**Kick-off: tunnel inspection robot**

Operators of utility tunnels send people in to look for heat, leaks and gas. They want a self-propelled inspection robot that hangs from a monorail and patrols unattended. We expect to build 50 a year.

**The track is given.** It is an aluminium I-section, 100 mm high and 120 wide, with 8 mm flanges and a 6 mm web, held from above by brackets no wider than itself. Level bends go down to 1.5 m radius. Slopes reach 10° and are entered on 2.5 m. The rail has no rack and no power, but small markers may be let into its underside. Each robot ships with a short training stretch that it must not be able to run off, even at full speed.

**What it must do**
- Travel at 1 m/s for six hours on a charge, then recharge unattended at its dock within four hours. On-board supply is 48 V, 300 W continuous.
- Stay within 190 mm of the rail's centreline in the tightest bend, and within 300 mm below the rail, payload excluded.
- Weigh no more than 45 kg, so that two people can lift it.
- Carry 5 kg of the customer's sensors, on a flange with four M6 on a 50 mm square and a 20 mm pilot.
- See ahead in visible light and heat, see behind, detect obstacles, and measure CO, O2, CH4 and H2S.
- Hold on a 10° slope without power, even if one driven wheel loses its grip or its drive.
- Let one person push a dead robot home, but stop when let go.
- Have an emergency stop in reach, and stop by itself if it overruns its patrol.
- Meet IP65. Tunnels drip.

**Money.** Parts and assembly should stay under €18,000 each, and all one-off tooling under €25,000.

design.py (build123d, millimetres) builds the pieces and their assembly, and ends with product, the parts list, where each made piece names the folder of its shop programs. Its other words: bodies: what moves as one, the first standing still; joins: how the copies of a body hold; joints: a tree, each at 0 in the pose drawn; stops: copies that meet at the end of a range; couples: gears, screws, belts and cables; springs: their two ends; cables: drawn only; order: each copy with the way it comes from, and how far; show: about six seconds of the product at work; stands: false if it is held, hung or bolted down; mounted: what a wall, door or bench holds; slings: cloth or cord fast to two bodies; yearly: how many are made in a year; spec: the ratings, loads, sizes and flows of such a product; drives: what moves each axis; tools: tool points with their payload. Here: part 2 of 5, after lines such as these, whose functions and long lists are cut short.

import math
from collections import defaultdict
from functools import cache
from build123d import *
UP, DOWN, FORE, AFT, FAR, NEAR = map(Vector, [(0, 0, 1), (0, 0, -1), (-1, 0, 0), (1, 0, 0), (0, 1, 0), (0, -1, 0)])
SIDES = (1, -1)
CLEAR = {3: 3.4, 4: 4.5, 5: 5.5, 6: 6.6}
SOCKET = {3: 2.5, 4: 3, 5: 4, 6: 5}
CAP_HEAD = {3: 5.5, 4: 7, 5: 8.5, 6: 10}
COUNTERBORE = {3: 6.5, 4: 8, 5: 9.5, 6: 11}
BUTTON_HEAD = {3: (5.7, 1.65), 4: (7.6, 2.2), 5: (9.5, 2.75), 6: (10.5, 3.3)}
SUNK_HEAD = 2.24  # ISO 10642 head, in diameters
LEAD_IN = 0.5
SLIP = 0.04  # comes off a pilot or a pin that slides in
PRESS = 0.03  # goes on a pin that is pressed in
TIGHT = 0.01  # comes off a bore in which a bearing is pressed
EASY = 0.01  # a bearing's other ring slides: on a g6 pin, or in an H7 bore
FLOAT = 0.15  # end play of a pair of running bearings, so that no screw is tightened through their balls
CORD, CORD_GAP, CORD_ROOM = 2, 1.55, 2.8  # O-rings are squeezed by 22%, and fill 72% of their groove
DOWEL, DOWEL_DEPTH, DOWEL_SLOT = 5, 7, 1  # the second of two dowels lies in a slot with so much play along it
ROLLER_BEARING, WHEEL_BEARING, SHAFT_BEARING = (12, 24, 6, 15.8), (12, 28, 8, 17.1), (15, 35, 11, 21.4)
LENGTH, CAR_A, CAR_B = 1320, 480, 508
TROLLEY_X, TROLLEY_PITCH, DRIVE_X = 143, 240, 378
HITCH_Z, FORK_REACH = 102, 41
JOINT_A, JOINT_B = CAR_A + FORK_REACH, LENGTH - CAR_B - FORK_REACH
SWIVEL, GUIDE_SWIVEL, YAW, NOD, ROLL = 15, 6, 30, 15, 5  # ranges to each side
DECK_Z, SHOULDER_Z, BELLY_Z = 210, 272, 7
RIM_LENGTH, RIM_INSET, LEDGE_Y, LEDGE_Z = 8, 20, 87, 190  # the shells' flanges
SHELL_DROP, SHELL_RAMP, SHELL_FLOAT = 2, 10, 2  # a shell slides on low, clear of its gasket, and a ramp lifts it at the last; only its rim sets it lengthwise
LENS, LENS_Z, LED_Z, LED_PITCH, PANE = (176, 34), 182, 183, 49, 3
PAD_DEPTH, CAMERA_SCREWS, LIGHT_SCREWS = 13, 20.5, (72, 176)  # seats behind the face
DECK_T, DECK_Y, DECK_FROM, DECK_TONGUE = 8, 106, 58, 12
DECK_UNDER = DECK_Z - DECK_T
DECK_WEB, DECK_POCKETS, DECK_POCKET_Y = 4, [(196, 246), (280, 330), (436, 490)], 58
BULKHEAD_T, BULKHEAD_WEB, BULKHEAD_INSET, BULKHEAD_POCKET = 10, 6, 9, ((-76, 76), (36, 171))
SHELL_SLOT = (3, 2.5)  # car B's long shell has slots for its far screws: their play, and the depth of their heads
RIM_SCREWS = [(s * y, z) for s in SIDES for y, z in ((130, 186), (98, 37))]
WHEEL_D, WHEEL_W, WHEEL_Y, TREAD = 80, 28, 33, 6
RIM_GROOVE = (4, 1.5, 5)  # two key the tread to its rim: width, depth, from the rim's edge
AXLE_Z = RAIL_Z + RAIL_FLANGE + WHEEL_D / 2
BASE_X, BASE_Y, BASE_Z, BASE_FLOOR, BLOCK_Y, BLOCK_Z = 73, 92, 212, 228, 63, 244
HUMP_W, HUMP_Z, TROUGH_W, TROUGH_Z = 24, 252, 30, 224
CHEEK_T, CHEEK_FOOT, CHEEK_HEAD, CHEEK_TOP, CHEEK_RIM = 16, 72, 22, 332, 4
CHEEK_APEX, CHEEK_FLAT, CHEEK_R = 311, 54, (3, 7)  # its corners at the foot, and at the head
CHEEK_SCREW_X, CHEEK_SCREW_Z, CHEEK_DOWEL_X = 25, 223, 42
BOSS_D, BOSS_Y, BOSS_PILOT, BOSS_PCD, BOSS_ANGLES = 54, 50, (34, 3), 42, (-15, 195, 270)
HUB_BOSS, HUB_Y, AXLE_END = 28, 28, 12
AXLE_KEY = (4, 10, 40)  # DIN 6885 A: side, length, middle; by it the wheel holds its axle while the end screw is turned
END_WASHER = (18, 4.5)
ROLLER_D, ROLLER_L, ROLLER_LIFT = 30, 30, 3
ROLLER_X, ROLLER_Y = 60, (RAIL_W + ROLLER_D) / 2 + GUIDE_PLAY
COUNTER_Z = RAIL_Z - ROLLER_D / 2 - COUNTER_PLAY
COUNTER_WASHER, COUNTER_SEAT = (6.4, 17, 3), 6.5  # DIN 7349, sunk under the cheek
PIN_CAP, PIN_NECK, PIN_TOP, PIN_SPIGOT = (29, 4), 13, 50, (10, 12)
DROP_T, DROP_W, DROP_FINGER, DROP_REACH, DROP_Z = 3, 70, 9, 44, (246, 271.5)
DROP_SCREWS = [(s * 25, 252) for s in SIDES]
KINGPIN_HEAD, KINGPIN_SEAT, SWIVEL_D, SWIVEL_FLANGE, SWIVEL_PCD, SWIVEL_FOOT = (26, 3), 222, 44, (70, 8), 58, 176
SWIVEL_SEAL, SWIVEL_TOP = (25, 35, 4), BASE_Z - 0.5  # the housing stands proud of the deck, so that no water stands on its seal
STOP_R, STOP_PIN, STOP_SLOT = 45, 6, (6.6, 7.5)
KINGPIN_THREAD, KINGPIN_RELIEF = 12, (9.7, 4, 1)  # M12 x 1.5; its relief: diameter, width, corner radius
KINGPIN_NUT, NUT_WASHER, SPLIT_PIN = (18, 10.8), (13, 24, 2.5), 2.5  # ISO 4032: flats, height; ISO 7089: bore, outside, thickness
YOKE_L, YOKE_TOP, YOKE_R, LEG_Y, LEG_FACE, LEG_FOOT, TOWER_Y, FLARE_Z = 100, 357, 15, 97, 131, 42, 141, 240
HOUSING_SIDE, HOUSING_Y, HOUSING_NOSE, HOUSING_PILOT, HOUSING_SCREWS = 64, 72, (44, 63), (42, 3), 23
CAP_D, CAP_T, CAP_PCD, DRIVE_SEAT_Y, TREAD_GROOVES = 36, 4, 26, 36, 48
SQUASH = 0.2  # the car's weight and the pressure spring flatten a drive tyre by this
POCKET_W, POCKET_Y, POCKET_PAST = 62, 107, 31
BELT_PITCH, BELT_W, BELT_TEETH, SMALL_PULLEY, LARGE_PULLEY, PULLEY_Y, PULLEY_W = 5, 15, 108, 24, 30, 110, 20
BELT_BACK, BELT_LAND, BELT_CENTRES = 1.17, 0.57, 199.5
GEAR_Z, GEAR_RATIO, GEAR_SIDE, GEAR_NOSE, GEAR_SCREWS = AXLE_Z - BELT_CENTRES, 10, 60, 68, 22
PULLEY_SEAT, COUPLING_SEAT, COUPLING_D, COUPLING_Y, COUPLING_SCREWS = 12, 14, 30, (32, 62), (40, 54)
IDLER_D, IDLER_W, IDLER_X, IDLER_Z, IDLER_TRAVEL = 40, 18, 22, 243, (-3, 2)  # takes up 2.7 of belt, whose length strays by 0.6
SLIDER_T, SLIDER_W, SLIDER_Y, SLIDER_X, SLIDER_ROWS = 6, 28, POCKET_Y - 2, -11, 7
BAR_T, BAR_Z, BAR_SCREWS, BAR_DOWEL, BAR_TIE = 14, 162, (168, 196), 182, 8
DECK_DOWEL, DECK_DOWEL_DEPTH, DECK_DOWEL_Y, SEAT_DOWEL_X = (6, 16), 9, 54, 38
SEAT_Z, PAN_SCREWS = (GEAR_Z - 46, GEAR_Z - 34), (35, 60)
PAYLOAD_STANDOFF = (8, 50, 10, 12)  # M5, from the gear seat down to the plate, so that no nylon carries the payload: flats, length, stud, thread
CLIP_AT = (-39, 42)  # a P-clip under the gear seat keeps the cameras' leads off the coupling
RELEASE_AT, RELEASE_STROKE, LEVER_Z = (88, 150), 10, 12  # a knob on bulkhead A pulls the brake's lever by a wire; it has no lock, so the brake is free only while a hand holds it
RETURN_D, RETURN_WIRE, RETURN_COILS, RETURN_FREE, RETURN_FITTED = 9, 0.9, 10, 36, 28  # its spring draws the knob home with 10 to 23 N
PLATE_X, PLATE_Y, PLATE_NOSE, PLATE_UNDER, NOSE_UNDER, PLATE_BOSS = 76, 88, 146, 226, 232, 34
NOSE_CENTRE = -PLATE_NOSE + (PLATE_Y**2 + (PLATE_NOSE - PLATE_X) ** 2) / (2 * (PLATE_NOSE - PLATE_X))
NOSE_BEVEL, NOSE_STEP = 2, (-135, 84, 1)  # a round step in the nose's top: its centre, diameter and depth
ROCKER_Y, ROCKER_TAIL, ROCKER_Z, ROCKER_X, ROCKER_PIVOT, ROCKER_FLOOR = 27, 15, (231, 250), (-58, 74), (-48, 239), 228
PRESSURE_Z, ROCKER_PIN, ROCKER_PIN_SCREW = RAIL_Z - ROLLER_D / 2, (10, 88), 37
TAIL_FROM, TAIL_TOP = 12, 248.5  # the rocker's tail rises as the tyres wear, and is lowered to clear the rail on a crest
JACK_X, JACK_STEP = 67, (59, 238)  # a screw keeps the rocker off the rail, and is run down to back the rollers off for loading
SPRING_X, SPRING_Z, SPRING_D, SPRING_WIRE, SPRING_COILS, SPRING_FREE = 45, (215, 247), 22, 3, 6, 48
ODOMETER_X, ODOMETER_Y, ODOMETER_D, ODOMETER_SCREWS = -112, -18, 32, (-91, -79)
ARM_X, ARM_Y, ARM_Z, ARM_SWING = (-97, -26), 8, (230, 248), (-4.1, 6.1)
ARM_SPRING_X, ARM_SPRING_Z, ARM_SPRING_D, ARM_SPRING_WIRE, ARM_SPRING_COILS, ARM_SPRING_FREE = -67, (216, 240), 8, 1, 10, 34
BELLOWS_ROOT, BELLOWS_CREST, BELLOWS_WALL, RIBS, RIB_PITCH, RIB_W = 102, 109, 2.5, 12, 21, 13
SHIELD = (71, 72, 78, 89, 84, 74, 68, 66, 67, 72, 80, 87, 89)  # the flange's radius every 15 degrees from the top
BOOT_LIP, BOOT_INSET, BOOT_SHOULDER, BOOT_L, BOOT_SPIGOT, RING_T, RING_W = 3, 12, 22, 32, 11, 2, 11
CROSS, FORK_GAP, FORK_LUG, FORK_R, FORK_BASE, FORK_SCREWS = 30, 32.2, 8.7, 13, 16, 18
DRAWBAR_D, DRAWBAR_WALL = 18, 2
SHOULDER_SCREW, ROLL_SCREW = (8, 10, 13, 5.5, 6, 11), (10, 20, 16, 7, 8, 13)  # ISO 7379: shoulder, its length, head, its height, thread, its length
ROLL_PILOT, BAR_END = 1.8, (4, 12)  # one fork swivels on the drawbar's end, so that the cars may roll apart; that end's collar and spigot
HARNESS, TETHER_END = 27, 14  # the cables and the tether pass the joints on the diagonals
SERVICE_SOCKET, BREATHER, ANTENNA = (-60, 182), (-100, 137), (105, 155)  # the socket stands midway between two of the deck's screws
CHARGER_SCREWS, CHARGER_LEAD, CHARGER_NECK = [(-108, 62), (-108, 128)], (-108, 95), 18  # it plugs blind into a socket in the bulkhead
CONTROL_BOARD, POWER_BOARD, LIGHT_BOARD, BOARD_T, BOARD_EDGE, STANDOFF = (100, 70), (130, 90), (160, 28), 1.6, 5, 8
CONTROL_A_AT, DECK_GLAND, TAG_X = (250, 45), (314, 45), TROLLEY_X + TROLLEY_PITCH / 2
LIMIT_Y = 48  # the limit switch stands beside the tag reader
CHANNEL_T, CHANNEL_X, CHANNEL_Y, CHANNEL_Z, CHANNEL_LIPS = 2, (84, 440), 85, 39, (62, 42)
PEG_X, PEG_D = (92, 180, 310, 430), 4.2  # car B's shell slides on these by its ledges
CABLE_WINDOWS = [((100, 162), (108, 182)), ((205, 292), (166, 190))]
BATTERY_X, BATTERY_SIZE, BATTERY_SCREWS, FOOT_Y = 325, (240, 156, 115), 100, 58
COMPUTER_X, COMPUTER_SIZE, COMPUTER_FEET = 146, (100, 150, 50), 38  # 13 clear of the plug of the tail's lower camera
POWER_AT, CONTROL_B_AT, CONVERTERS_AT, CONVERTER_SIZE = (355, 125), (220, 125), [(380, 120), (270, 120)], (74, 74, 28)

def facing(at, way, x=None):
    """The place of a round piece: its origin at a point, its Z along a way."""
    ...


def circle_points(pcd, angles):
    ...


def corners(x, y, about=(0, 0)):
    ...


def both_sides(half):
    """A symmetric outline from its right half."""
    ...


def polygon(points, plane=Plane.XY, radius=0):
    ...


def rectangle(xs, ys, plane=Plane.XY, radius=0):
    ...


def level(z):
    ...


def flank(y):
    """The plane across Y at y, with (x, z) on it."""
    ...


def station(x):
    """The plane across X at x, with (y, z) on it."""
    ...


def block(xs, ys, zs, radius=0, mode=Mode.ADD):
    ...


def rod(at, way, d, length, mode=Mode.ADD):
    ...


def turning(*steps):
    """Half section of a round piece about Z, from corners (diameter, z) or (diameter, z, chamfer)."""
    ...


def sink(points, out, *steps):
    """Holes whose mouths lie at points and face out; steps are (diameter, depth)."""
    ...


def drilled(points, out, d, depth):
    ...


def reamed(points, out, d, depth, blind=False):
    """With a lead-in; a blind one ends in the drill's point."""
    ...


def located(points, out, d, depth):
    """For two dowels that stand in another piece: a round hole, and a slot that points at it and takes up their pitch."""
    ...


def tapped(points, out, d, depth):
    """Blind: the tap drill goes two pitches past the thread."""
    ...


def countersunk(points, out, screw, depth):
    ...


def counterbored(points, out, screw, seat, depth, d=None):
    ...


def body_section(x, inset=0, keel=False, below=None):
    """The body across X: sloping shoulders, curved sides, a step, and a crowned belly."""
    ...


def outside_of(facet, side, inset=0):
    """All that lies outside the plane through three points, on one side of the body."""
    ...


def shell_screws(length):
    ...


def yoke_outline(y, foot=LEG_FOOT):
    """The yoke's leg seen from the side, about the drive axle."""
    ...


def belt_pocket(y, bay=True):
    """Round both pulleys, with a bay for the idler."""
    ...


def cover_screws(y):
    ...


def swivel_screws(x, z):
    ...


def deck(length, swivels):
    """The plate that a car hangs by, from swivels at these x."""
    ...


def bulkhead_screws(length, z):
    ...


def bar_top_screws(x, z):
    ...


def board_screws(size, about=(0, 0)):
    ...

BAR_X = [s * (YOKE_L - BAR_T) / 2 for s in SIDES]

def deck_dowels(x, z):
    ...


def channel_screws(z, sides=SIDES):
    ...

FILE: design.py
def make_deck_b():
    with BuildPart() as plate:
        deck(CAR_B, (TROLLEY_X, TROLLEY_X + TROLLEY_PITCH))
        countersunk([(x, y, DECK_Z) for x, y in shell_screws(CAR_B)[4:]], UP, 4, DECK_T)
        for width, depth in ((COUNTERBORE[4], SHELL_SLOT[1]), (CLEAR[4], DECK_T)):
            with BuildSketch(level(DECK_Z)) as slots, Locations(*shell_screws(CAR_B)[:4]):
                SlotCenterToCenter(SHELL_SLOT[0], width)
            extrude(slots.sketch, depth, dir=DOWN, mode=Mode.SUBTRACT)
        countersunk(channel_screws(DECK_Z), UP, 4, DECK_T)
        drilled([(TAG_X, y, DECK_Z) for y in (0, LIMIT_Y)], UP, 16, DECK_T)  # M16 x 1.5 for the tag reader and the limit switch
        for xs in DECK_POCKETS:  # lightened from below, where no water stands
            block(xs, (-DECK_POCKET_Y, DECK_POCKET_Y), (DECK_UNDER, DECK_Z - DECK_WEB), 9, Mode.SUBTRACT)
    return plate.part


def shield_points(inset, degrees):
    """Points (across, up) on the bellows flange's outline, moved in by inset."""
    return [((SHIELD[min(a, 360 - a) // 15] - inset) * math.sin(math.radians(a)), (SHIELD[min(a, 360 - a) // 15] - inset) * math.cos(math.radians(a))) for a in degrees]


def ring_screws():
    return shield_points(RING_W / 2, range(15, 360, 30))


def harness_holes():
    """Power, signal and data sockets, and the tether's anchor, as (y, z)."""
    return [(y, HITCH_Z + z) for y, z in corners(HARNESS, HARNESS)]


HARNESS_A, HARNESS_B = ("Signal", "Data", "Power", None), ("Power", None, "Signal", "Data")  # the socket in each of these holes


def bulkhead(sockets):
    """Closes a car's inner end; its outer face is x = 0."""
    extrude(body_section(-BULKHEAD_T, BULKHEAD_INSET, below=DECK_UNDER), BULKHEAD_T, dir=AFT)
    extrude(rectangle(*BULKHEAD_POCKET, station(-BULKHEAD_T), 9), BULKHEAD_T - BULKHEAD_WEB, dir=AFT, mode=Mode.SUBTRACT)
    tapped(bulkhead_screws(0, DECK_UNDER), UP, 4, 13.1)
    countersunk([(0, y, z) for y, z in RIM_SCREWS], AFT, 4, BULKHEAD_T)
    drilled([(0, y, HITCH_Z + z) for y, z in ring_screws()], AFT, 3, BULKHEAD_T)  # M3
    drilled([(0, 0, HITCH_Z + s * FORK_SCREWS) for s in SIDES], AFT, CLEAR[6], BULKHEAD_T)
    reamed([(0, 0, HITCH_Z)], AFT, DRAWBAR_D, BULKHEAD_T)  # the fork's pilot
    for (y, z), kind in zip(harness_holes(), sockets):
        drilled([(0, y, z)], AFT, 16 if kind else 6, BULKHEAD_T)  # M16 x 1.5, M6


def make_bulkhead_a():
    with BuildPart() as plate:
        bulkhead(HARNESS_A)
        drilled([(0, *SERVICE_SOCKET), (0, *BREATHER), (0, *RELEASE_AT)], AFT, 16, BULKHEAD_T)  # M16 x 1.5
    return plate.part


def make_bulkhead_b():
    with BuildPart() as plate:
        bulkhead(HARNESS_B)
        drilled([(0, *ANTENNA)], AFT, 12, BULKHEAD_T)  # M12 x 1.5
        drilled([(0, y, z) for y, z in CHARGER_SCREWS], AFT, 5, BULKHEAD_T)  # M5
        sink([(0, *CHARGER_LEAD)], AFT, (CHARGER_NECK + 6, 0), (CHARGER_NECK + 6, CORD_GAP), (16, CORD_GAP), (16, BULKHEAD_T))  # M16 x 1.5 behind the O-ring's seat
    return plate.part


def pegs(y):
    return [(x, y, LEDGE_Z - SHELL_DROP - PEG_D / 2) for x in PEG_X]


def channel(side):
    """One of the two hangers that carry battery, computer and boards under deck B."""
    y, t = CHANNEL_Y, CHANNEL_T
    with BuildSketch(station(CHANNEL_X[0])) as section:
        for cut, mode in ((0, Mode.ADD), (t, Mode.SUBTRACT)):
            add(rectangle((cut - y, y - cut), (CHANNEL_Z + cut, DECK_UNDER - cut), radius=2 * t - cut), mode=mode)
        upper, lower = CHANNEL_LIPS
        add(polygon([(side * a, z) for a, z in ((lower, HITCH_Z), (lower, 0), (2 * y, 0), (2 * y, DECK_Z), (upper, DECK_Z), (upper, HITCH_Z))]), mode=Mode.INTERSECT)
    extrude(section.sketch, CHANNEL_X[1] - CHANNEL_X[0], dir=AFT)
    drilled(channel_screws(DECK_UNDER, [side]), UP, 5.4, t)
    drilled([(BATTERY_X + s * BATTERY_SCREWS, side * FOOT_Y, CHANNEL_Z) for s in SIDES], DOWN, CLEAR[5], t)
    drilled([(COMPUTER_X + s * COMPUTER_FEET, side * FOOT_Y, CHANNEL_Z) for s in SIDES], DOWN, CLEAR[4], t)
    drilled(pegs(side * y), FAR * side, PEG_D, t)
    for xs, zs in CABLE_WINDOWS:
        extrude(rectangle(xs, zs, flank(side * y), 10), t, dir=NEAR * side, mode=Mode.SUBTRACT)


def converter_screws():
    return [(x + s * (CONVERTER_SIZE[0] / 2 + 5), z) for x, z in CONVERTERS_AT for s in SIDES]


def make_converter_channel():
    with BuildPart() as sheet:
        channel(1)
        drilled([(x, CHANNEL_Y, z) for x, z in converter_screws()], FAR, 5.4, CHANNEL_T)
    return sheet.part


def channel_standoffs():
    return board_screws(POWER_BOARD, POWER_AT) + board_screws(CONTROL_BOARD, CONTROL_B_AT)


def make_board_channel():
    with BuildPart() as sheet:
        channel(-1)
        drilled([(x, -CHANNEL_Y, z) for x, z in channel_standoffs()], NEAR, PEG_D, CHANNEL_T)
    return sheet.part


def board(size, screws):
    block((-size[0] / 2, size[0] / 2), (-size[1] / 2, size[1] / 2), (0, BOARD_T))
    drilled([(x, y, BOARD_T) for x, y in screws], UP, 3.2, BOARD_T)


def make_control_board():
    with BuildPart() as bare:
        board(CONTROL_BOARD, board_screws(CONTROL_BOARD))
    return bare.part


def make_power_board():
    with BuildPart() as bare:
        board(POWER_BOARD, board_screws(POWER_BOARD))
    return bare.part


def make_light_board():
    with BuildPart() as bare:
        board(LIGHT_BOARD, [(s * LIGHT_SCREWS[0], LIGHT_SCREWS[1] - LED_Z) for s in SIDES])
    return bare.part


# ---------------------------------------------------------------- trolleys
# Round pieces of an axle lie along their Z, which counts from the middle of the rail.


def guide_pins(z):
    return [(x, y, z) for x, y in corners(ROLLER_X, ROLLER_Y)]


def running_gear_seats(top, underside, swing):
    """For the kingpin, which is pressed in from above, the four guide rollers' pins, and the deck's stop pin, which ends the swing."""
    sink([(0, 0, top)], UP, (KINGPIN_HEAD[0] + 1, 0), (KINGPIN_HEAD[0] + 1, top - KINGPIN_SEAT))
    reamed([(0, 0, KINGPIN_SEAT)], UP, SHAFT_BEARING[0], KINGPIN_SEAT - BASE_Z)
    d, deep = PIN_SPIGOT
    sink(guide_pins(BLOCK_Z), UP, (d + 2 * LEAD_IN, 0), (d, LEAD_IN), (d, deep), (d - 0.2, deep), (d - 0.2, deep + 1))
    countersunk(guide_pins(underside), DOWN, 6, BLOCK_Z - underside)
    half = swing - math.degrees((STOP_SLOT[0] - STOP_PIN) / 2 / STOP_R)
    with BuildSketch(level(BASE_Z)) as slot:  # open downward, so that it keeps no grit
        SlotArc(Edge.make_circle(STOP_R, Plane.XY, 180 - half, 180 + half), STOP_SLOT[0])
    extrude(slot.sketch, STOP_SLOT[1], dir=UP, mode=Mode.SUBTRACT)


def cheek_points(x, y):
    return [(s * x, y, CHEEK_SCREW_Z) for s in SIDES]


def make_trolley_base():
    with BuildPart() as base:
        block((-BASE_X, BASE_X), (-BASE_Y, BASE_Y), (BASE_Z, BLOCK_Z), 2)
        block((-HUMP_W / 2, HUMP_W / 2), (-BASE_Y, BASE_Y), (BLOCK_Z, HUMP_Z))
        block((-BASE_X, BASE_X), (-BLOCK_Y, BLOCK_Y), (BASE_FLOOR, HUMP_Z), mode=Mode.SUBTRACT)
        block((-TROUGH_W / 2, TROUGH_W / 2), (-BLOCK_Y, BLOCK_Y), (TROUGH_Z, BASE_FLOOR), 4.5, Mode.SUBTRACT)
        for x, y in corners(44, 41):  # lightened from below
            block((x - 24, x + 24), (y - 21, y + 21), (BASE_Z, BASE_FLOOR - 3), 7, Mode.SUBTRACT)
        running_gear_seats(TROUGH_Z, BASE_Z, SWIVEL)
        for s in SIDES:
            seat = COUNTER_WASHER[1] + 0.5
            sink([(0, s * BASE_Y, COUNTER_Z)], FAR * s, (seat, 0), (seat, COUNTER_SEAT), (PIN_SPIGOT[0], COUNTER_SEAT), (PIN_SPIGOT[0], BASE_Y - BLOCK_Y))
            tapped(cheek_points(CHEEK_SCREW_X, s * BASE_Y), FAR * s, 6, 13)
            reamed(cheek_points(CHEEK_DOWEL_X, s * BASE_Y), FAR * s, DOWEL, DOWEL_DEPTH, blind=True)
    return base.part


def cheek_facets():
    """Three corners of each facet on the cheek's outside."""
    outside, rim = BASE_Y + CHEEK_T, BASE_Y + CHEEK_RIM
    apex, heads = (0, outside, CHEEK_APEX), [(s * CHEEK_HEAD, rim, CHEEK_TOP) for s in SIDES]
    return [(apex, *heads), *[(apex, head, (s * CHEEK_FLAT, outside, BASE_Z)) for s, head in zip(SIDES, heads)]]


def boss_screws(y):
    return [(x, y, AXLE_Z + z) for x, z in circle_points(BOSS_PCD, BOSS_ANGLES)]


def make_cheek():
    outside = BASE_Y + CHEEK_T
    with BuildPart() as cheek:
        with BuildSketch(flank(BASE_Y)) as outline:
            add(polygon(both_sides([(CHEEK_FOOT, BASE_Z), (CHEEK_HEAD, CHEEK_TOP)])))
            for end, radius in zip((0, -1), CHEEK_R):
                fillet(outline.vertices().group_by(Axis.Y)[end], radius)
        extrude(amount=CHEEK_T, dir=FAR)
        for facet in cheek_facets():
            add(outside_of(facet, 1), mode=Mode.SUBTRACT)
        sink([(0, BASE_Y, AXLE_Z)], NEAR, (BOSS_PILOT[0] + 1, 0), (BOSS_PILOT[0], LEAD_IN), (BOSS_PILOT[0], BOSS_PILOT[1] + 0.5), (20, BOSS_PILOT[1] + 0.5), (20, 6))
        tapped(boss_screws(BASE_Y), NEAR, 4, 7.1)
        tapped([(x, BASE_Y, z) for x, z in DROP_SCREWS], NEAR, 4, 8.1)
        located(cheek_points(CHEEK_DOWEL_X, BASE_Y), NEAR, DOWEL, DOWEL_DEPTH)
        counterbored(cheek_points(CHEEK_SCREW_X, outside), FAR, 6, 7, CHEEK_T)
        drilled([(0, outside, COUNTER_Z)], FAR, 6, CHEEK_T)  # the key reaches the counter roller's screw here
    return cheek.part


def make_axle_boss():
    seat, way, width = WHEEL_BEARING[1] + EASY, WHEEL_BEARING[1] - 4, WHEEL_BEARING[2]
    end, pilot, c = BASE_Y + BOSS_PILOT[1], BOSS_PILOT[0] - SLIP, LEAD_IN
    with BuildPart() as boss:
        revolve(turning((seat, BOSS_Y, c), (BOSS_D, BOSS_Y, c), (BOSS_D, BASE_Y, c), (pilot, BASE_Y), (pilot, end, c), (seat, end, c),
                        (seat, end - width), (way, end - width), (way, BOSS_Y + width), (seat, BOSS_Y + width)), Axis.Z)
        counterbored([(-x, y, BOSS_Y) for x, y in circle_points(BOSS_PCD, BOSS_ANGLES)], DOWN, 4, BASE_Y - BOSS_Y - 24, BASE_Y - BOSS_Y)
    return boss.part


HUB_FLOOR = BOSS_Y - ROLLER_LIFT
HUB_SEAT = HUB_Y + END_WASHER[1]
AXLE_HEAD = BASE_Y + BOSS_PILOT[1] + FLOAT


def make_wheel_axle():
    d, end, spigot = WHEEL_BEARING[0], AXLE_HEAD, AXLE_END - SLIP
    with BuildPart() as axle:
        revolve(turning((0, HUB_SEAT + 0.5), (spigot, HUB_SEAT + 0.5, LEAD_IN), (spigot, BOSS_Y - 1), (d, BOSS_Y), (d, end), (16, end), (16, end + 2, 0.3), (0, end + 2)), Axis.Z)
        keyseat(AXLE_END, AXLE_KEY)
        tapped([(0, 0, HUB_SEAT + 0.5)], DOWN, 5, 12.5)
    return axle.part


RIM_D, RIM_Y = WHEEL_D - 2 * TREAD, (WHEEL_Y + 3, WHEEL_Y + WHEEL_W)
RIM_GROOVES = (RIM_Y[0] + RIM_GROOVE[2], RIM_Y[1] - RIM_GROOVE[2] - RIM_GROOVE[0])


def rim_line():
    """(diameter, z) across a rim and its two grooves."""
    width, floor = RIM_GROOVE[0], RIM_D - 2 * RIM_GROOVE[1]
    return [(RIM_D, RIM_Y[0]), *[p for z in RIM_GROOVES for p in ((RIM_D, z), (floor, z), (floor, z + width), (RIM_D, z + width))], (RIM_D, RIM_Y[1])]


def make_wheel_hub():
    recess, pocket, c = BOSS_D + 4, END_WASHER[0] + 0.4, LEAD_IN
    with BuildPart() as hub:
        revolve(turning((AXLE_END, HUB_SEAT), (pocket, HUB_SEAT), (pocket, HUB_Y), (HUB_BOSS, HUB_Y, 1), (HUB_BOSS, RIM_Y[0]), *rim_line(),
                        (recess, RIM_Y[1], c), (recess, HUB_FLOOR), (AXLE_END, HUB_FLOOR, c)), Axis.Z)
        keyway(AXLE_END, AXLE_KEY[0], (HUB_SEAT, HUB_FLOOR))
    return hub.part


def tread(d):
    """Polyurethane moulded into the rim's grooves, with a lip round its inner edge."""
    with BuildSketch(Plane.XZ) as section:
        add(polygon([(across / 2, z) for across, z in ((RIM_D - 6, WHEEL_Y), (d, WHEEL_Y), (d, RIM_Y[1]), *reversed(rim_line()), (RIM_D - 6, RIM_Y[0]))]))
        fillet(section.vertices().group_by(Axis.X)[-1], 2)
    revolve(section.sketch, Axis.Z)


def make_tyre():
    with BuildPart() as tyre:
        tread(WHEEL_D)
    return tyre.part


def make_end_washer():
    (d, t), nose = END_WASHER, ROLLER_BEARING[3] - 0.3
    with BuildPart() as washer:
        revolve(turning((0, 0), (nose, 0), (nose, 0.5), (d, 0.5), (d, t, LEAD_IN), (0, t)), Axis.Z)
        countersunk([(0, 0, t)], UP, 5, t)
    return washer.part


def make_roller():
    seat, way, width = ROLLER_BEARING[1] - TIGHT, ROLLER_BEARING[1] - 2, ROLLER_BEARING[2]
    grooves = [p for z in (ROLLER_L / 3, 2 * ROLLER_L / 3) for p in ((ROLLER_D, z - 0.5), (ROLLER_D - 0.8, z - 0.5), (ROLLER_D - 0.8, z + 0.5), (ROLLER_D, z + 0.5))]
    with BuildPart() as roller:
        revolve(turning((seat, 0, 0.3), (ROLLER_D, 0, LEAD_IN), *grooves, (ROLLER_D, ROLLER_L, LEAD_IN), (seat, ROLLER_L, 0.3),
                        (seat, ROLLER_L - width), (way, ROLLER_L - width), (way, width), (seat, width)), Axis.Z)
    return roller.part


def make_roller_pin():
    d, collar, spigot = ROLLER_BEARING[0] - EASY, ROLLER_BEARING[3] - 0.3, PIN_SPIGOT[0] - SLIP
    top = ROLLER_LIFT + ROLLER_L + FLOAT
    cap = top + 0.5 + PIN_CAP[1]
    with BuildPart() as pin:
        revolve(turning((0, -PIN_SPIGOT[1]), (spigot, -PIN_SPIGOT[1], LEAD_IN), (spigot, ROLLER_LIFT), (d, ROLLER_LIFT, 0.3), (d, top), (collar, top), (collar, top + 0.5),
                        (PIN_CAP[0], top + 0.5), (PIN_CAP[0], cap, LEAD_IN), (PIN_NECK, cap), (PIN_NECK, PIN_TOP, LEAD_IN), (0, PIN_TOP)), Axis.Z)
        tapped([(0, 0, -PIN_SPIGOT[1])], DOWN, 6, 15)
    return pin.part


def spacer(bore, outside, length):
    revolve(turning((bore, 0), (outside, 0), (outside, length), (bore, length)), Axis.Z)


def make_roller_washer():
    with BuildPart() as washer:
        spacer(PIN_SPIGOT[0] + 0.2, ROLLER_BEARING[3] - 0.3, ROLLER_LIFT)
    return washer.part


def make_roller_sleeve():
    """Between a roller's inner rings."""
    with BuildPart() as sleeve:
        spacer(ROLLER_BEARING[0] + 0.2, ROLLER_BEARING[3] - 0.3, ROLLER_L - 2 * ROLLER_BEARING[2])
    return sleeve.part


def make_axle_sleeve():
    """Between a load wheel's inner rings: the end screw clamps hub, spacer, rings and sleeve against the axle's head."""
    with BuildPart() as sleeve:
        spacer(WHEEL_BEARING[0] + 0.2, ROLLER_BEARING[3] - 0.3, AXLE_HEAD - BOSS_Y - 2 * WHEEL_BEARING[2])
    return sleeve.part


def make_drop_stop():
    """Its fingers catch the flange if a wheel fails; y = 0 is the face that it is screwed to."""
    (foot, top), t = DROP_Z, DROP_T
    with BuildPart() as stop:
        with BuildSketch(station(-DROP_W / 2)):
            add(rectangle((-2 * DROP_REACH, 0), (foot - 20, top), radius=2 * t))
            add(rectangle((-2 * DROP_REACH, -t), (foot - 20, top - t), radius=t), mode=Mode.SUBTRACT)
            add(rectangle((-DROP_REACH, 0), (foot, top)), mode=Mode.INTERSECT)
        extrude(amount=DROP_W)
        block((DROP_FINGER - DROP_W / 2, DROP_W / 2 - DROP_FINGER), (-2 * DROP_REACH, -28), (foot, top), 3, Mode.SUBTRACT)
        extrude(rectangle((-HUMP_W / 2 - 2, HUMP_W / 2 + 2), (foot - 10, HUMP_Z + 2), flank(0), 2), t, dir=NEAR, mode=Mode.SUBTRACT)
        drilled([(x, 0, z) for x, z in DROP_SCREWS], FAR, CLEAR[4], t)
    return stop.part


SEAL_SEAT = SWIVEL_TOP - SWIVEL_SEAL[2]
UPPER_SEAT, KINGPIN_END = SEAL_SEAT - 0.5 - SHAFT_BEARING[2], SWIVEL_FOOT - 18
NUT_SEAT = SWIVEL_FOOT - NUT_WASHER[2]
SPLIT_PIN_Z = NUT_SEAT - KINGPIN_NUT[1] - SPLIT_PIN / 2 - 0.25
RELIEF_Z = [SWIVEL_FOOT - s * KINGPIN_RELIEF[1] / 2 for s in SIDES]


def make_kingpin():
    d, tight, (head, high) = SHAFT_BEARING[0] - EASY, SHAFT_BEARING[0] + PRESS, KINGPIN_HEAD
    neck, _, radius = KINGPIN_RELIEF
    with BuildPart() as pin:
        revolve(turning((0, KINGPIN_END), (KINGPIN_THREAD, KINGPIN_END, 1), (KINGPIN_THREAD, RELIEF_Z[1]), (d, RELIEF_Z[1], LEAD_IN), (d, BASE_Z - 2),
                        (tight, BASE_Z - 1), (tight, KINGPIN_SEAT), (head, KINGPIN_SEAT), (head, KINGPIN_SEAT + high, LEAD_IN), (0, KINGPIN_SEAT + high)), Axis.Z)
        revolve(rectangle((neck / 2, d), RELIEF_Z, Plane.XZ, radius), Axis.Z, mode=Mode.SUBTRACT)
        drilled([(0, d / 2, SPLIT_PIN_Z)], FAR, SPLIT_PIN, d)
    return pin.part

def make_swivel_spacer():
    """Stands on the upper bearing's inner ring; the seal's lip runs on it."""
    bore, foot, high = SHAFT_BEARING[0] + 0.2, SHAFT_BEARING[3] - 0.4, BASE_Z - UPPER_SEAT - SHAFT_BEARING[2]
    with BuildPart() as ring:
        revolve(turning((bore, 0), (foot, 0), (foot, 0.5), (SWIVEL_SEAL[0], 0.5, LEAD_IN), (SWIVEL_SEAL[0], high), (bore, high)), Axis.Z)
    return ring.part


def make_swivel_sleeve():
    """As long as the housing's shoulder: the nut clamps both inner rings on it, and the matched pair keeps its own light preload."""
    with BuildPart() as ring:
        spacer(SHAFT_BEARING[0] + 0.2, SHAFT_BEARING[3] - 0.4, UPPER_SEAT - SWIVEL_FOOT - SHAFT_BEARING[2])
    return ring.part


def make_swivel_housing():
    seat, way, width = SHAFT_BEARING[1] - TIGHT, SHAFT_BEARING[1] - 5, SHAFT_BEARING[2]
    (flange, t), pilot, c = SWIVEL_FLANGE, SWIVEL_D - SLIP, LEAD_IN
    with BuildPart() as housing:
        revolve(turning((seat, SWIVEL_FOOT, c), (SWIVEL_D, SWIVEL_FOOT, c), (SWIVEL_D, DECK_UNDER - t), (flange, DECK_UNDER - t, c), (flange, DECK_UNDER, c), (pilot, DECK_UNDER), (pilot, SWIVEL_TOP, c),
                        (seat, SWIVEL_TOP, c), (seat, UPPER_SEAT), (way, UPPER_SEAT), (way, SWIVEL_FOOT + width), (seat, SWIVEL_FOOT + width)), Axis.Z)
        drilled(swivel_screws(0, DECK_UNDER), UP, 5, t)  # M5
    return housing.part


# ---------------------------------------------------------------- the yoke, about the drive axle


def housing_screws(y, z):
    return [(a, y, b) for a, b in corners(HOUSING_SCREWS, HOUSING_SCREWS, (0, z))]


SEAT_MID = sum(SEAT_Z) / 2
SLIDER_SCREWS = [(SLIDER_X, IDLER_Z + s * SLIDER_ROWS) for s in SIDES]  # between the belt's runs


def frame_screws(y):
    """Through a leg into the cross member, and into the gear seat."""
    return [(x, y, z) for x in BAR_X for z in BAR_SCREWS] + [(s * GEAR_SCREWS, y, SEAT_MID) for s in SIDES]


def frame_dowels(y):
    return [(x, y, BAR_DOWEL) for x in BAR_X]


def seat_dowels(y):
    """Only the first leg locates the gear seat; the second meets it with screws alone, and its coupling takes the offset."""
    return [(s * SEAT_DOWEL_X, y, SEAT_MID) for s in SIDES]


def make_yoke_leg():
    pilot, deep = HOUSING_PILOT[0], HOUSING_PILOT[1] + FLOAT
    with BuildPart() as leg:
        extrude(yoke_outline(LEG_Y), LEG_FACE - LEG_Y, dir=FAR)
        extrude(belt_pocket(POCKET_Y), LEG_FACE - POCKET_Y, dir=FAR, mode=Mode.SUBTRACT)
        for z in (AXLE_Z, GEAR_Z):
            sink([(0, LEG_Y, z)], NEAR, (pilot + 1, 0), (pilot, LEAD_IN), (pilot, deep), (30, deep), (30, POCKET_Y - LEG_Y))
            countersunk(housing_screws(POCKET_Y, z), FAR, 5, POCKET_Y - LEG_Y)
        extrude(rectangle((-24, 24), (GEAR_Z + 38, IDLER_Z - 18), flank(POCKET_Y), 9), 6, dir=NEAR, mode=Mode.SUBTRACT)
        extrude(rectangle((-30, IDLER_X + 12), (IDLER_Z - SLIDER_W / 2 - 0.3, IDLER_Z + SLIDER_W / 2 + 0.3), flank(POCKET_Y), 4.5), POCKET_Y - SLIDER_Y, dir=NEAR, mode=Mode.SUBTRACT)  # guides the tensioner
        tapped(cover_screws(LEG_FACE), FAR, 5, 11)
        counterbored(frame_screws(LEG_FACE), FAR, 5, LEG_FACE - LEG_Y - 20, LEG_FACE - LEG_Y)
        for pair in (frame_dowels(LEG_Y), seat_dowels(LEG_Y)):
            located(pair, NEAR, DOWEL, DOWEL_DEPTH)
        drilled([(x, POCKET_Y, z) for x, z in DROP_SCREWS + SLIDER_SCREWS], FAR, 4, POCKET_Y - LEG_Y)  # M4
    return leg.part


def make_cross_member():
    """One frame round the swivel's housing: it is dowelled to the deck, and carries the dowels of both legs."""
    inside_x, inside_y = YOKE_L / 2 - BAR_T, LEG_Y - BAR_TIE
    with BuildPart() as member:
        block((-YOKE_L / 2, YOKE_L / 2), (-LEG_Y, LEG_Y), (BAR_Z, DECK_UNDER))
        block((-inside_x, inside_x), (-inside_y, inside_y), (BAR_Z, DECK_UNDER), 9, Mode.SUBTRACT)
        tapped([at for x in BAR_X for at in bar_top_screws(x, DECK_UNDER)], UP, 5, 13.5)
        located(deck_dowels(0, DECK_UNDER), UP, DECK_DOWEL[0], DECK_DOWEL_DEPTH)
        for s in SIDES:
            tapped([(x, s * LEG_Y, z) for x in BAR_X for z in BAR_SCREWS], FAR * s, 5, 11.5)
            reamed(frame_dowels(s * LEG_Y), FAR * s, DOWEL, DOWEL_DEPTH, blind=True)
    return member.part


def make_gear_seat():
    t = SEAT_Z[1] - SEAT_Z[0]
    with BuildPart() as seat:
        block((2 - YOKE_L / 2, YOKE_L / 2 - 2), (-LEG_Y, LEG_Y), SEAT_Z)
        for s in SIDES:
            block((-24, 24), sorted((s * 36, s * 76)), SEAT_Z, 9, Mode.SUBTRACT)
            tapped([(k * GEAR_SCREWS, s * LEG_Y, SEAT_MID) for k in SIDES], FAR * s, 5, 11.5)
        reamed(seat_dowels(LEG_Y), FAR, DOWEL, DOWEL_DEPTH, blind=True)
        drilled([(x, y, SEAT_Z[1]) for x, y in corners(GEAR_SCREWS, GEAR_SCREWS)], UP, CLEAR[5], t)
        drilled([(x, y, SEAT_Z[1]) for x, y in [*corners(*PAN_SCREWS), (CLIP_AT[0], CLIP_AT[1] - P_CLIP_HX)]], UP, 5, t)  # M5
    return seat.part


SEAL = (15, 26, 7)
SHAFT_COLLAR = (HOUSING_Y + SHAFT_BEARING[2], LEG_Y + HOUSING_PILOT[1] - SHAFT_BEARING[2])
SHAFT_END = PULLEY_Y + PULLEY_W - 0.5
PULLEY_KEY, WHEEL_KEY, COUPLING_KEY = (4, 16, PULLEY_Y + 10), (5, 16, 50), (5, 12, 55)  # DIN 6885 A: side, length, middle
KEY_DEPTH = {4: (2.5, 1.8), 5: (3, 2.3)}  # in the shaft, in the hub


def make_shaft_housing():
    (nose, nose_y), (pilot, long), half = HOUSING_NOSE, HOUSING_PILOT, HOUSING_SIDE / 2
    end, seat = LEG_Y + long, SHAFT_BEARING[1] + EASY
    with BuildPart() as housing:
        block((-half, half), (-half, half), (HOUSING_Y, LEG_Y), 10)
        revolve(turning((0, nose_y), (nose, nose_y), (nose, HOUSING_Y), (pilot - SLIP, HOUSING_Y), (pilot - SLIP, end), (0, end)), Axis.Z)
        sink([(0, 0, end)], UP, (seat + 1, 0), (seat, LEAD_IN), (seat, end - HOUSING_Y), (SEAL[1], end - HOUSING_Y), (SEAL[1], end - nose_y))
        tapped([(x, y, LEG_Y) for x, y in corners(HOUSING_SCREWS, HOUSING_SCREWS)], UP, 5, 11.5)
    return housing.part


def keyseat(d, key):
    """Toward +X."""
    side, length, middle = key
    with BuildSketch(station(d / 2 - KEY_DEPTH[side][0])) as seat:
        with Locations((0, middle)):
            SlotOverall(length, side, rotation=90)
    extrude(seat.sketch, side, dir=AFT, mode=Mode.SUBTRACT)


def keyway(d, side, zs):
    block((0, d / 2 + KEY_DEPTH[side][1]), (-side / 2, side / 2), zs, mode=Mode.SUBTRACT)


def belt_shaft(*inner_end):
    """From its inner end over the bearings and their collar to the pulley's seat."""
    d, seat = SHAFT_BEARING[0], PULLEY_SEAT - 0.02
    revolve(turning(*inner_end, (d, SHAFT_COLLAR[0]), (19, SHAFT_COLLAR[0]), (19, SHAFT_COLLAR[1]), (d, SHAFT_COLLAR[1]), (d, PULLEY_Y, 0.3),
                    (seat, PULLEY_Y), (seat, SHAFT_END, LEAD_IN), (0, SHAFT_END)), Axis.Z)
    keyseat(PULLEY_SEAT, PULLEY_KEY)
    tapped([(0, 0, SHAFT_END)], UP, 5, 12.5)


def make_wheel_shaft():
    d, end = SHAFT_BEARING[0], DRIVE_SEAT_Y + 2
    with BuildPart() as shaft:
        belt_shaft((0, end), (d - 0.02, end, 1), (d - 0.02, RIM_Y[1]), (d, RIM_Y[1] + 0.5))
        keyseat(d, WHEEL_KEY)
        tapped([(0, 0, end)], DOWN, 5, 11.5)
    return shaft.part


def make_pulley_shaft():
    end, seat = sum(COUPLING_Y) / 2 + 0.5, COUPLING_SEAT - 0.02
    with BuildPart() as shaft:
        belt_shaft((0, end), (seat, end, LEAD_IN), (seat, COUPLING_Y[1]), (SHAFT_BEARING[0], COUPLING_Y[1], 0.2))
        keyseat(COUPLING_SEAT, COUPLING_KEY)
    return shaft.part


def cap_screws(z):
    return [(x, y, z) for x, y in circle_points(CAP_PCD, range(30, 360, 60))]


def make_drive_hub():
    d = SHAFT_BEARING[0]
    with BuildPart() as hub:
        revolve(turning((d, RIM_Y[0], 0.3), *rim_line(), (d, RIM_Y[1], LEAD_IN)), Axis.Z)  # the rim is knurled, and carries the torque by its ridges
        keyway(d, WHEEL_KEY[0], RIM_Y)
        tapped(cap_screws(RIM_Y[0]), DOWN, 3, 7)
    return hub.part


def make_drive_tyre():
    with BuildPart() as tyre:
        tread(WHEEL_D + 2 * SQUASH)
        with Locations(Location((0, 0, WHEEL_Y + WHEEL_W / 2), (0, 0, 180 / TREAD_GROOVES))), PolarLocations(WHEEL_D / 2 + SQUASH, TREAD_GROOVES):
            Box(2, 1.6, WHEEL_W, mode=Mode.SUBTRACT)
    return tyre.part


def make_hub_cap():
    face, pilot = DRIVE_SEAT_Y - CAP_T, SHAFT_BEARING[0] - SLIP
    with BuildPart() as cap:
        revolve(turning((0, face), (CAP_D, face, LEAD_IN), (CAP_D, DRIVE_SEAT_Y), (pilot, DRIVE_SEAT_Y), (pilot, DRIVE_SEAT_Y + 2, 0.3), (0, DRIVE_SEAT_Y + 2)), Axis.Z)
        countersunk([(0, 0, face)], DOWN, 5, CAP_T + 2)
        countersunk(cap_screws(face), DOWN, 3, CAP_T)
    return cap.part


def make_tensioner_plate():
    """Slides on its two screws and presses the idler on the belt's back."""
    first, last = SLIDER_X - IDLER_TRAVEL[1], SLIDER_X - IDLER_TRAVEL[0]
    with BuildPart() as plate:
        with BuildSketch():
            add(rectangle((first - 8, IDLER_X + 8), (-SLIDER_W / 2, SLIDER_W / 2), radius=5))
            with Locations(*[((first + last) / 2, s * SLIDER_ROWS) for s in SIDES]):
                SlotCenterToCenter(last - first, CLEAR[4], mode=Mode.SUBTRACT)
        extrude(amount=SLIDER_T)
        drilled([(IDLER_X, 0, SLIDER_T)], UP, 6, SLIDER_T)  # M6
    return plate.part


def make_guide_plate():
    (pivot_x, pivot_z), (pin, pin_length) = ROCKER_PIVOT, ROCKER_PIN
    with BuildPart() as plate:
        with BuildSketch(level(PLATE_UNDER)) as outline:
            with BuildLine():
                Polyline((-PLATE_X, PLATE_Y), (PLATE_X, PLATE_Y), (PLATE_X, -PLATE_Y), (-PLATE_X, -PLATE_Y))
                ThreePointArc((-PLATE_X, -PLATE_Y), (-PLATE_NOSE, 0), (-PLATE_X, PLATE_Y))
            make_face()
            fillet(outline.vertices().group_by(Axis.X)[-1], 12)
        extrude(amount=BLOCK_Z - PLATE_UNDER, dir=UP)
        nose = 2 * (PLATE_NOSE + NOSE_CENTRE)
        bevel = turning((nose - 2 * NOSE_BEVEL, BLOCK_Z), (nose + 2, BLOCK_Z), (nose + 2, BLOCK_Z - NOSE_BEVEL - 1))
        revolve(Pos(NOSE_CENTRE, 0, 0) * Rot(0, 0, 90) * bevel, Axis((NOSE_CENTRE, 0, 0), UP), 180, mode=Mode.SUBTRACT)
        drilled([(NOSE_STEP[0], 0, BLOCK_Z)], UP, *NOSE_STEP[1:])
        block((-PLATE_NOSE, -PLATE_X), (-PLATE_Y, PLATE_Y), (PLATE_UNDER, NOSE_UNDER), mode=Mode.SUBTRACT)
        block((2 - PLATE_X, PLATE_X - 2), (-PLATE_BOSS, PLATE_BOSS), (BASE_Z, PLATE_UNDER), 14)
        with BuildPart(mode=Mode.SUBTRACT):  # room for the rocker, its rollers and the odometer; open behind for a spanner
            wall = ROCKER_Y + 1.2
            block((ROCKER_X[0] - 4, PLATE_X + 10), (-wall, wall), (ROCKER_FLOOR, BLOCK_Z), 5)
            block((ODOMETER_X - 19, pivot_x), (-wall, ARM_Y + 6), (ROCKER_FLOOR, BLOCK_Z), 5)
            for s in SIDES:
                block((-19, 19), sorted((s * 22, s * 69)), (BASE_Z, BLOCK_Z), 5)
            block((pivot_x - pin / 2, pivot_x + pin / 2), (-pin_length / 2 - 4.5, pin_length / 2 + 4.5), (pivot_z - pin / 2, BLOCK_Z), 4.5)
        running_gear_seats(ROCKER_FLOOR, PLATE_UNDER, GUIDE_SWIVEL)
        for x, d, foot in ((SPRING_X, SPRING_D, SPRING_Z[0]), (ARM_SPRING_X, ARM_SPRING_D, ARM_SPRING_Z[0])):  # the springs' seats, each with a drain
            sink([(x, 0, ROCKER_FLOOR)], UP, (d + 1, 0), (d + 1, ROCKER_FLOOR - foot), (4.5, ROCKER_FLOOR - foot), (4.5, ROCKER_FLOOR - BASE_Z))
        drilled([(JACK_X, 0, ROCKER_FLOOR)], UP, 6, ROCKER_FLOOR - BASE_Z)  # M6
        drilled([(pivot_x, s * ROCKER_PIN_SCREW, pivot_z) for s in SIDES], UP, 4, pivot_z - PLATE_UNDER)  # M4
    return plate.part


ARM_SLOT = (ARM_X[1] + 4, ARM_Y + 1.2)  # in the rocker's nose: its end, and half its width


def make_rocker():
    (pivot_x, pivot_z), (low, high) = ROCKER_PIVOT, ROCKER_Z
    with BuildPart() as rocker:
        with BuildSketch(flank(-ROCKER_Y)):
            add(rectangle(ROCKER_X, ROCKER_Z, radius=3))
        extrude(amount=2 * ROCKER_Y, dir=FAR)
        for s in SIDES:  # the tail is only as wide as its spring
            block((TAIL_FROM, ROCKER_X[1]), sorted((s * ROCKER_TAIL, s * ROCKER_Y)), ROCKER_Z, mode=Mode.SUBTRACT)
        block((TAIL_FROM, ROCKER_X[1]), (-ROCKER_Y, ROCKER_Y), (TAIL_TOP, high), mode=Mode.SUBTRACT)
        block((JACK_STEP[0], ROCKER_X[1]), (-ROCKER_Y, ROCKER_Y), (JACK_STEP[1], high), mode=Mode.SUBTRACT)
        block((ROCKER_X[0] - 10, ARM_SLOT[0]), (-ARM_SLOT[1], ARM_SLOT[1]), ROCKER_Z, 4.5, Mode.SUBTRACT)
        reamed([(0, ROCKER_Y, PRESSURE_Z), (pivot_x, ROCKER_Y, pivot_z)], FAR, ROLLER_BEARING[0], 2 * ROCKER_Y)
        drilled([(SPRING_X, 0, low)], DOWN, SPRING_D + 1, SPRING_Z[1] - low)
        drilled([(JACK_X, 0, low)], DOWN, 7.5, high - low)
    return rocker.part


def make_odometer_arm():
    """Its heel meets the guide plate's floor when the robot is off its rail."""
    with BuildPart() as arm:
        extrude(rectangle(ARM_X, ARM_Z, flank(-ARM_Y), 3), 2 * ARM_Y, dir=FAR)
        reamed([(ROCKER_PIVOT[0], ARM_Y, ROCKER_PIVOT[1])], FAR, ROLLER_BEARING[0], 2 * ARM_Y)
        drilled([(ARM_SPRING_X, 0, ARM_Z[0])], DOWN, ARM_SPRING_D + 1, ARM_SPRING_Z[1] - ARM_Z[0])
        tapped([(x, 0, ARM_Z[1]) for x in ODOMETER_SCREWS], UP, 4, 9)
    return arm.part


def make_rocker_pin():
    d, length = ROCKER_PIN[0] - SLIP, ROCKER_PIN[1]
    with BuildPart() as pin:
        revolve(turning((0, -length / 2), (d, -length / 2, LEAD_IN), (d, length / 2, LEAD_IN), (0, length / 2)), Axis.Z)
        for s in SIDES:
            block((3, d), (-d, d), sorted((s * (ROCKER_PIN_SCREW - 6), s * length)), mode=Mode.SUBTRACT)
        drilled([(3, 0, s * ROCKER_PIN_SCREW) for s in SIDES], AFT, CLEAR[4], d)
    return pin.part


def make_pressure_axle():
    d, tight, end = ROLLER_BEARING[0] - EASY, ROLLER_BEARING[0] + PRESS, ROCKER_Y + ROLLER_LIFT + ROLLER_L + FLOAT
    with BuildPart() as axle:
        revolve(turning((0, -end), (d, -end, LEAD_IN), (d, -ROCKER_Y), (tight, 1 - ROCKER_Y), (tight, ROCKER_Y - 1), (d, ROCKER_Y), (d, end, LEAD_IN), (0, end)), Axis.Z)
        for s in SIDES:
            tapped([(0, 0, s * end)], UP * s, 5, 13)
    return axle.part


def make_axle_spacer():
    with BuildPart() as ring:
        spacer(ROLLER_BEARING[0] + 0.2, ROLLER_BEARING[3] - 0.3, ROLLER_LIFT)
    return ring.part


def make_pressure_spring():
    with BuildPart() as spring:
        spacer(SPRING_D - 2 * SPRING_WIRE, SPRING_D, SPRING_Z[1] - SPRING_Z[0])
    return spring.part


def make_odometer_spring():
    with BuildPart() as spring:
        spacer(ARM_SPRING_D - 2 * ARM_SPRING_WIRE, ARM_SPRING_D, ARM_SPRING_Z[1] - ARM_SPRING_Z[0])
    return spring.part


def make_release_spring():
    with BuildPart() as spring:
        spacer(RETURN_D - 2 * RETURN_WIRE, RETURN_D, RETURN_FITTED)
    return spring.part


# ---------------------------------------------------------------- the coupling

FORK_OUT = FORK_GAP / 2 + FORK_LUG
FORK_PILOT = 5


def fork_body(pilot):
    """Half of a Hooke's joint: its pins lie along Z, its foot and pilot toward -X."""
    with BuildSketch(level(-FORK_OUT)) as lugs:
        add(rectangle((-FORK_REACH, 0), (-FORK_R, FORK_R)))
        Circle(FORK_R)
    extrude(lugs.sketch, 2 * FORK_OUT)
    extrude(rectangle((FORK_BASE - FORK_REACH, 2 * FORK_R), (-FORK_GAP / 2, FORK_GAP / 2), Plane.XZ, 5.5), FORK_R, both=True, mode=Mode.SUBTRACT)
    with Locations(facing((-FORK_REACH, 0, 0), FORE)):
        add(make_round((0, 0), (DRAWBAR_D - SLIP, 0), (DRAWBAR_D - SLIP, pilot, 0.4), (0, pilot)))
    drilled([(0, 0, FORK_OUT)], UP, 10, 2 * FORK_OUT)  # H7 for the bushes


def make_fork():
    with BuildPart() as fork:
        fork_body(FORK_PILOT)
        tapped([(-FORK_REACH, 0, s * FORK_SCREWS) for s in SIDES], FORE, 6, 11.5)
    return fork.part


def make_roll_fork():
    with BuildPart() as fork:
        fork_body(ROLL_PILOT)
        reamed([(-FORK_REACH - ROLL_PILOT, 0, 0)], FORE, 12, FORK_BASE + ROLL_PILOT)  # for two bushes
    return fork.part


def make_cross():
    half = CROSS / 2
    with BuildPart() as cross:
        block((-half + 4, half - 4), (-half, half), (-half, half))
        chamfer(cross.edges().filter_by(Axis.X), 4)
        for way in (UP, FAR):
            drilled([way * half], way, 6, CROSS)  # M6
    return cross.part


ROLL_SEAT = JOINT_B - FORK_REACH - ROLL_PILOT - 1.1  # where the roll screw's shoulder is tightened on the drawbar's end
DRAWBAR_X = (JOINT_A + FORK_REACH, ROLL_SEAT - BAR_END[0])


def make_drawbar():
    """A tube that slips over a fork's pilot and the end's spigot, and is welded to them."""
    with BuildPart() as bar:
        with BuildSketch(station(0)):
            Circle(DRAWBAR_D / 2 + DRAWBAR_WALL)
            Circle(DRAWBAR_D / 2, mode=Mode.SUBTRACT)
        extrude(amount=DRAWBAR_X[1] - DRAWBAR_X[0])
    return bar.part


def make_drawbar_end():
    (collar, spigot), outside, d = BAR_END, DRAWBAR_D + 2 * DRAWBAR_WALL, DRAWBAR_D - SLIP
    with BuildPart() as end:
        revolve(turning((ROLL_SCREW[4], 0), (outside, 0, LEAD_IN), (outside, -collar), (d, -collar), (d, -collar - spigot, LEAD_IN), (ROLL_SCREW[4], -collar - spigot)), Axis.Z)  # M8
    return end.part


def shield(z, inset=0, round_d=None):
    """The flange's outline, or the circle that it blends into."""
    degrees = range(0, 360, 15)
    points = [(y, x) for x, y in circle_points(round_d, degrees)] if round_d else shield_points(inset, degrees)
    with BuildSketch(level(z)) as sketch:
        with BuildLine():
            add(Edge.make_spline([Vector(p) for p in points], periodic=True, parameters=list(range(len(points) + 1))))
        make_face()
    return sketch.sketch


def make_bellows_flange():
    spigot = BELLOWS_ROOT - 2 * BELLOWS_WALL - 0.2  # the bellows is bonded on it
    with BuildPart() as flange:
        extrude(shield(0), BOOT_LIP, dir=UP)
        loft([shield(1, BOOT_INSET), shield(BOOT_SHOULDER, BOOT_INSET + 1.5), shield(BOOT_L, round_d=BELLOWS_ROOT + 1)], ruled=True)
        revolve(turning((0, BOOT_L), (spigot, BOOT_L), (spigot, BOOT_L + BOOT_SPIGOT, 1), (0, BOOT_L + BOOT_SPIGOT)), Axis.Z)
        loft([shield(-1, BOOT_INSET + 3), shield(BOOT_SHOULDER - 2, BOOT_INSET + 4.5), shield(BOOT_L - 2, round_d=spigot - 7)], ruled=True, mode=Mode.SUBTRACT)
        drilled([(0, 0, BOOT_L + BOOT_SPIGOT)], UP, spigot - 6, BOOT_SPIGOT + 6)
        drilled([(x, y, BOOT_LIP) for x, y in ring_screws()], UP, CLEAR[3], BOOT_LIP)
    return flange.part


def make_flange_ring():
    with BuildPart() as ring:
        extrude(shield(0), RING_T, dir=UP)
        extrude(shield(0, RING_W), RING_T, dir=UP, mode=Mode.SUBTRACT)
        drilled([(x, y, RING_T) for x, y in ring_screws()], UP, CLEAR[3], RING_T)
    return ring.part


BELLOWS_L = LENGTH - CAR_A - CAR_B - 2 * BOOT_L


def bellows_line(inset):
    """(diameter, z) along the bellows' outside, or its inside."""
    root, crest, line = BELLOWS_ROOT - 2 * inset, BELLOWS_CREST - 2 * inset, []
    foot = RIB_W / 2 - 0.6 * inset
    for k in range(RIBS):
        z = (k - (RIBS - 1) / 2) * RIB_PITCH
        line += [(root, z - foot), (crest, z - foot + 2), (crest, z + foot - 2), (root, z + foot)]
    return [(root, -BELLOWS_L / 2), *line, (root, BELLOWS_L / 2)]


def make_bellows():
    with BuildPart() as bellows:
        revolve(turning(*bellows_line(0), *reversed(bellows_line(BELLOWS_WALL))), Axis.Z)
    return bellows.part


# ---------------------------------------------------------------- bought parts


def hex_socket(across, top, depth):
    with BuildSketch(level(top)) as socket:
        RegularPolygon(across / 2, 6, major_radius=False)
    extrude(socket.sketch, depth, dir=DOWN, mode=Mode.SUBTRACT)


def hexagon(across, zs):
    with BuildSketch(level(zs[0])) as outline:
        RegularPolygon(across / 2, 6, major_radius=False)
    extrude(outline.sketch, zs[1] - zs[0], dir=UP)


def make_screw(kind, d, length):
    shank = [(0, -length), (d, -length, 0.1 * d)]
    with BuildPart() as screw:
        if kind == "Cap screw":
            revolve(turning(*shank, (d, 0), (CAP_HEAD[d], 0), (CAP_HEAD[d], d, 0.09 * d), (0, d)), Axis.Z)
            hex_socket(SOCKET[d], d, 0.55 * d)
        elif kind == "Button screw":
            head, high = BUTTON_HEAD[d]
            revolve(turning(*shank, (d, 0), (head, 0), (head, 0.15 * high), (0.9 * head, 0.42 * high), (0.7 * head, 0.78 * high), (0.45 * head, high), (0, high)), Axis.Z)
            hex_socket(SOCKET[d] * 0.75, high, 0.6 * high)
        else:
            revolve(turning(*shank, (d, (1 - SUNK_HEAD) * d / 2), (SUNK_HEAD * d, 0), (0, 0)), Axis.Z)
            hex_socket(SOCKET[d] * 0.8, 0, 0.44 * d)
    return screw.part


def make_set_screw():
    with BuildPart() as screw:
        revolve(turning((0, -8), (5, -8, 0.6), (5, 0), (0, 0)), Axis.Z)
        hex_socket(2.5, 0, 3)
    return screw.part


def make_round(*steps):
    with BuildPart() as piece:
        revolve(turning(*steps), Axis.Z)
    return piece.part


def make_ring(bore, outside, low, high):
    return make_round((bore, low), (outside, low), (outside, high), (bore, high))


def make_disc(d, high):
    return make_round((0, 0), (d, 0), (d, high), (0, high))


def make_o_ring(bore):
    with BuildPart() as ring:
        Torus((bore + CORD) / 2, CORD / 2)
    return ring.part


def make_studded(thread, length, d, high):
    """A round fitting on a threaded stud."""
    return make_round((0, -length), (thread, -length, LEAD_IN), (thread, 0), (d, 0), (d, high, min(d / 16, 2)), (0, high))


def make_inner_ring(size):
    return make_ring(size[0], size[3], 0, size[2])


def make_outer_ring(size):
    _, outside, width, shoulder = size
    return make_round((shoulder + 0.1, 0.3), (outside - 5, 0.3), (outside - 5, 0), (outside, 0, 0.3), (outside, width, 0.3), (outside - 5, width), (outside - 5, width - 0.3), (shoulder + 0.1, width - 0.3))


def make_dowel(d, length):
    return make_round((0, 0), (d, 0, 0.1 * d), (d, length, 0.1 * d), (0, length))


def make_bush(bore, outside, length, flange):
    """The flange's outer face is z = 0."""
    return make_round((bore + 0.02, 0), (flange, 0), (flange, 1), (outside, 1), (outside, length, 0.3), (bore + 0.02, length))


def make_nut(bore, across, high, collar=0):
    with BuildPart() as nut:
        hexagon(across, (0, high))
        if collar:
            revolve(turning((0, high), (across - 1, high), (across - 3, high + collar), (0, high + collar)), Axis.Z)
        drilled([(0, 0, high + collar)], UP, bore, high + collar)
    return nut.part


def make_split_pin():
    """Along Z through the kingpin's middle, with its legs opened; both halves of the shank as one."""
    d, half = SPLIT_PIN - 0.2, KINGPIN_THREAD / 2
    with BuildPart() as pin:
        rod((0, 0, half + 1), DOWN, d, 2 * half + 2.5)
        with Locations(facing((0, 0, half + d), FAR)):
            Torus(0.7 * d, d / 4)
        for s in SIDES:
            rod((0, 0, -half - 0.7), Vector(2 * s, 0, -1), d / 2, 7)
    return pin.part


def make_shoulder_screw(size):
    d, long, head, high, thread, thread_long = size
    with BuildPart() as screw:
        revolve(turning((0, -thread_long), (thread, -thread_long, 0.1 * thread), (thread, 0), (d - 0.02, 0), (d - 0.02, long), (head, long), (head, long + high, 0.5), (0, long + high)), Axis.Z)
        hex_socket(d / 2, long + high, 0.6 * high)
    return screw.part


def make_jack_screw():
    with BuildPart() as screw:
        revolve(turning((0, -25), (6, -25, 0.6), (6, 0), (0, 0)), Axis.Z)
        hexagon(10, (0, 4))
    return screw.part


def make_key(key):
    """Its underside is x = 0, its middle z = 0."""
    side, length, _ = key
    with BuildPart() as bar:
        with BuildSketch(Plane.YZ):
            SlotOverall(length, side, rotation=90)
        extrude(amount=side)
    return bar.part


def make_gland(thread, across, high, bore):
    with BuildPart() as gland:
        hexagon(across, (0, 3.5))
        revolve(turning((0, -8), (thread, -8), (thread, 5.5), (across + 2, 5.5), (across + 2, high - 5), (thread - 0.5, high), (0, high)), Axis.Z)
        drilled([(0, 0, high)], UP, bore, high + 8)
    return gland.part


def make_hex_standoff():
    with BuildPart() as post:
        hexagon(5.5, (0, STANDOFF))
        rod((0, 0, 0), DOWN, 3, 6)
        drilled([(0, 0, STANDOFF)], UP, 3, 6)
    return post.part


def make_payload_standoff():
    across, high, stud_length, deep = PAYLOAD_STANDOFF
    with BuildPart() as post:
        hexagon(across, (0, high))
        rod((0, 0, 0), DOWN, 5, stud_length)
        drilled([(0, 0, high)], UP, 5, deep)
    return post.part


def pitch_radius(teeth):
    return teeth * BELT_PITCH / (2 * math.pi)


def belt_runs():
    """The pitch line from the bottom of the small pulley, as (centre, radius, heading, turn, straight after it); the idler's radius is negative."""
    small = (Vector(0, GEAR_Z), pitch_radius(SMALL_PULLEY))
    wheels = [small, (Vector(IDLER_X, IDLER_Z), -IDLER_D / 2 - BELT_BACK), (Vector(0, AXLE_Z), pitch_radius(LARGE_PULLEY)), small]
    runs, heading = [], 0
    for (centre, r), (ahead, next_r) in zip(wheels, wheels[1:]):
        span = ahead - centre
        slant = math.asin((r - next_r) / span.length)
        leaves = (math.atan2(span.Y, span.X) + slant) % (2 * math.pi)
        runs.append((centre, r, heading, leaves - heading, span.length * math.cos(slant)))
        heading = leaves
    return [*runs, (*small, heading, 2 * math.pi - heading, 0)]


BELT_RUNS = belt_runs()
BELT_LENGTH = sum(r * turn + straight for _, r, _, turn, straight in BELT_RUNS)


def round_wheel(centre, r, heading, on=0):
    return centre + Vector(math.sin(heading), -math.cos(heading)) * r + Vector(math.cos(heading), math.sin(heading)) * on


def belt_point(s, out):
    """(x, z) at s along the pitch line, and out from that line."""
    s = s / (BELT_TEETH * BELT_PITCH) % 1 * BELT_LENGTH
    for centre, r, heading, turn, straight in BELT_RUNS:
        if s <= r * turn + straight:
            return tuple(round_wheel(centre, r + out, heading + min(s, r * turn) / r, max(s - r * turn, 0)))[:2]
        s -= r * turn + straight
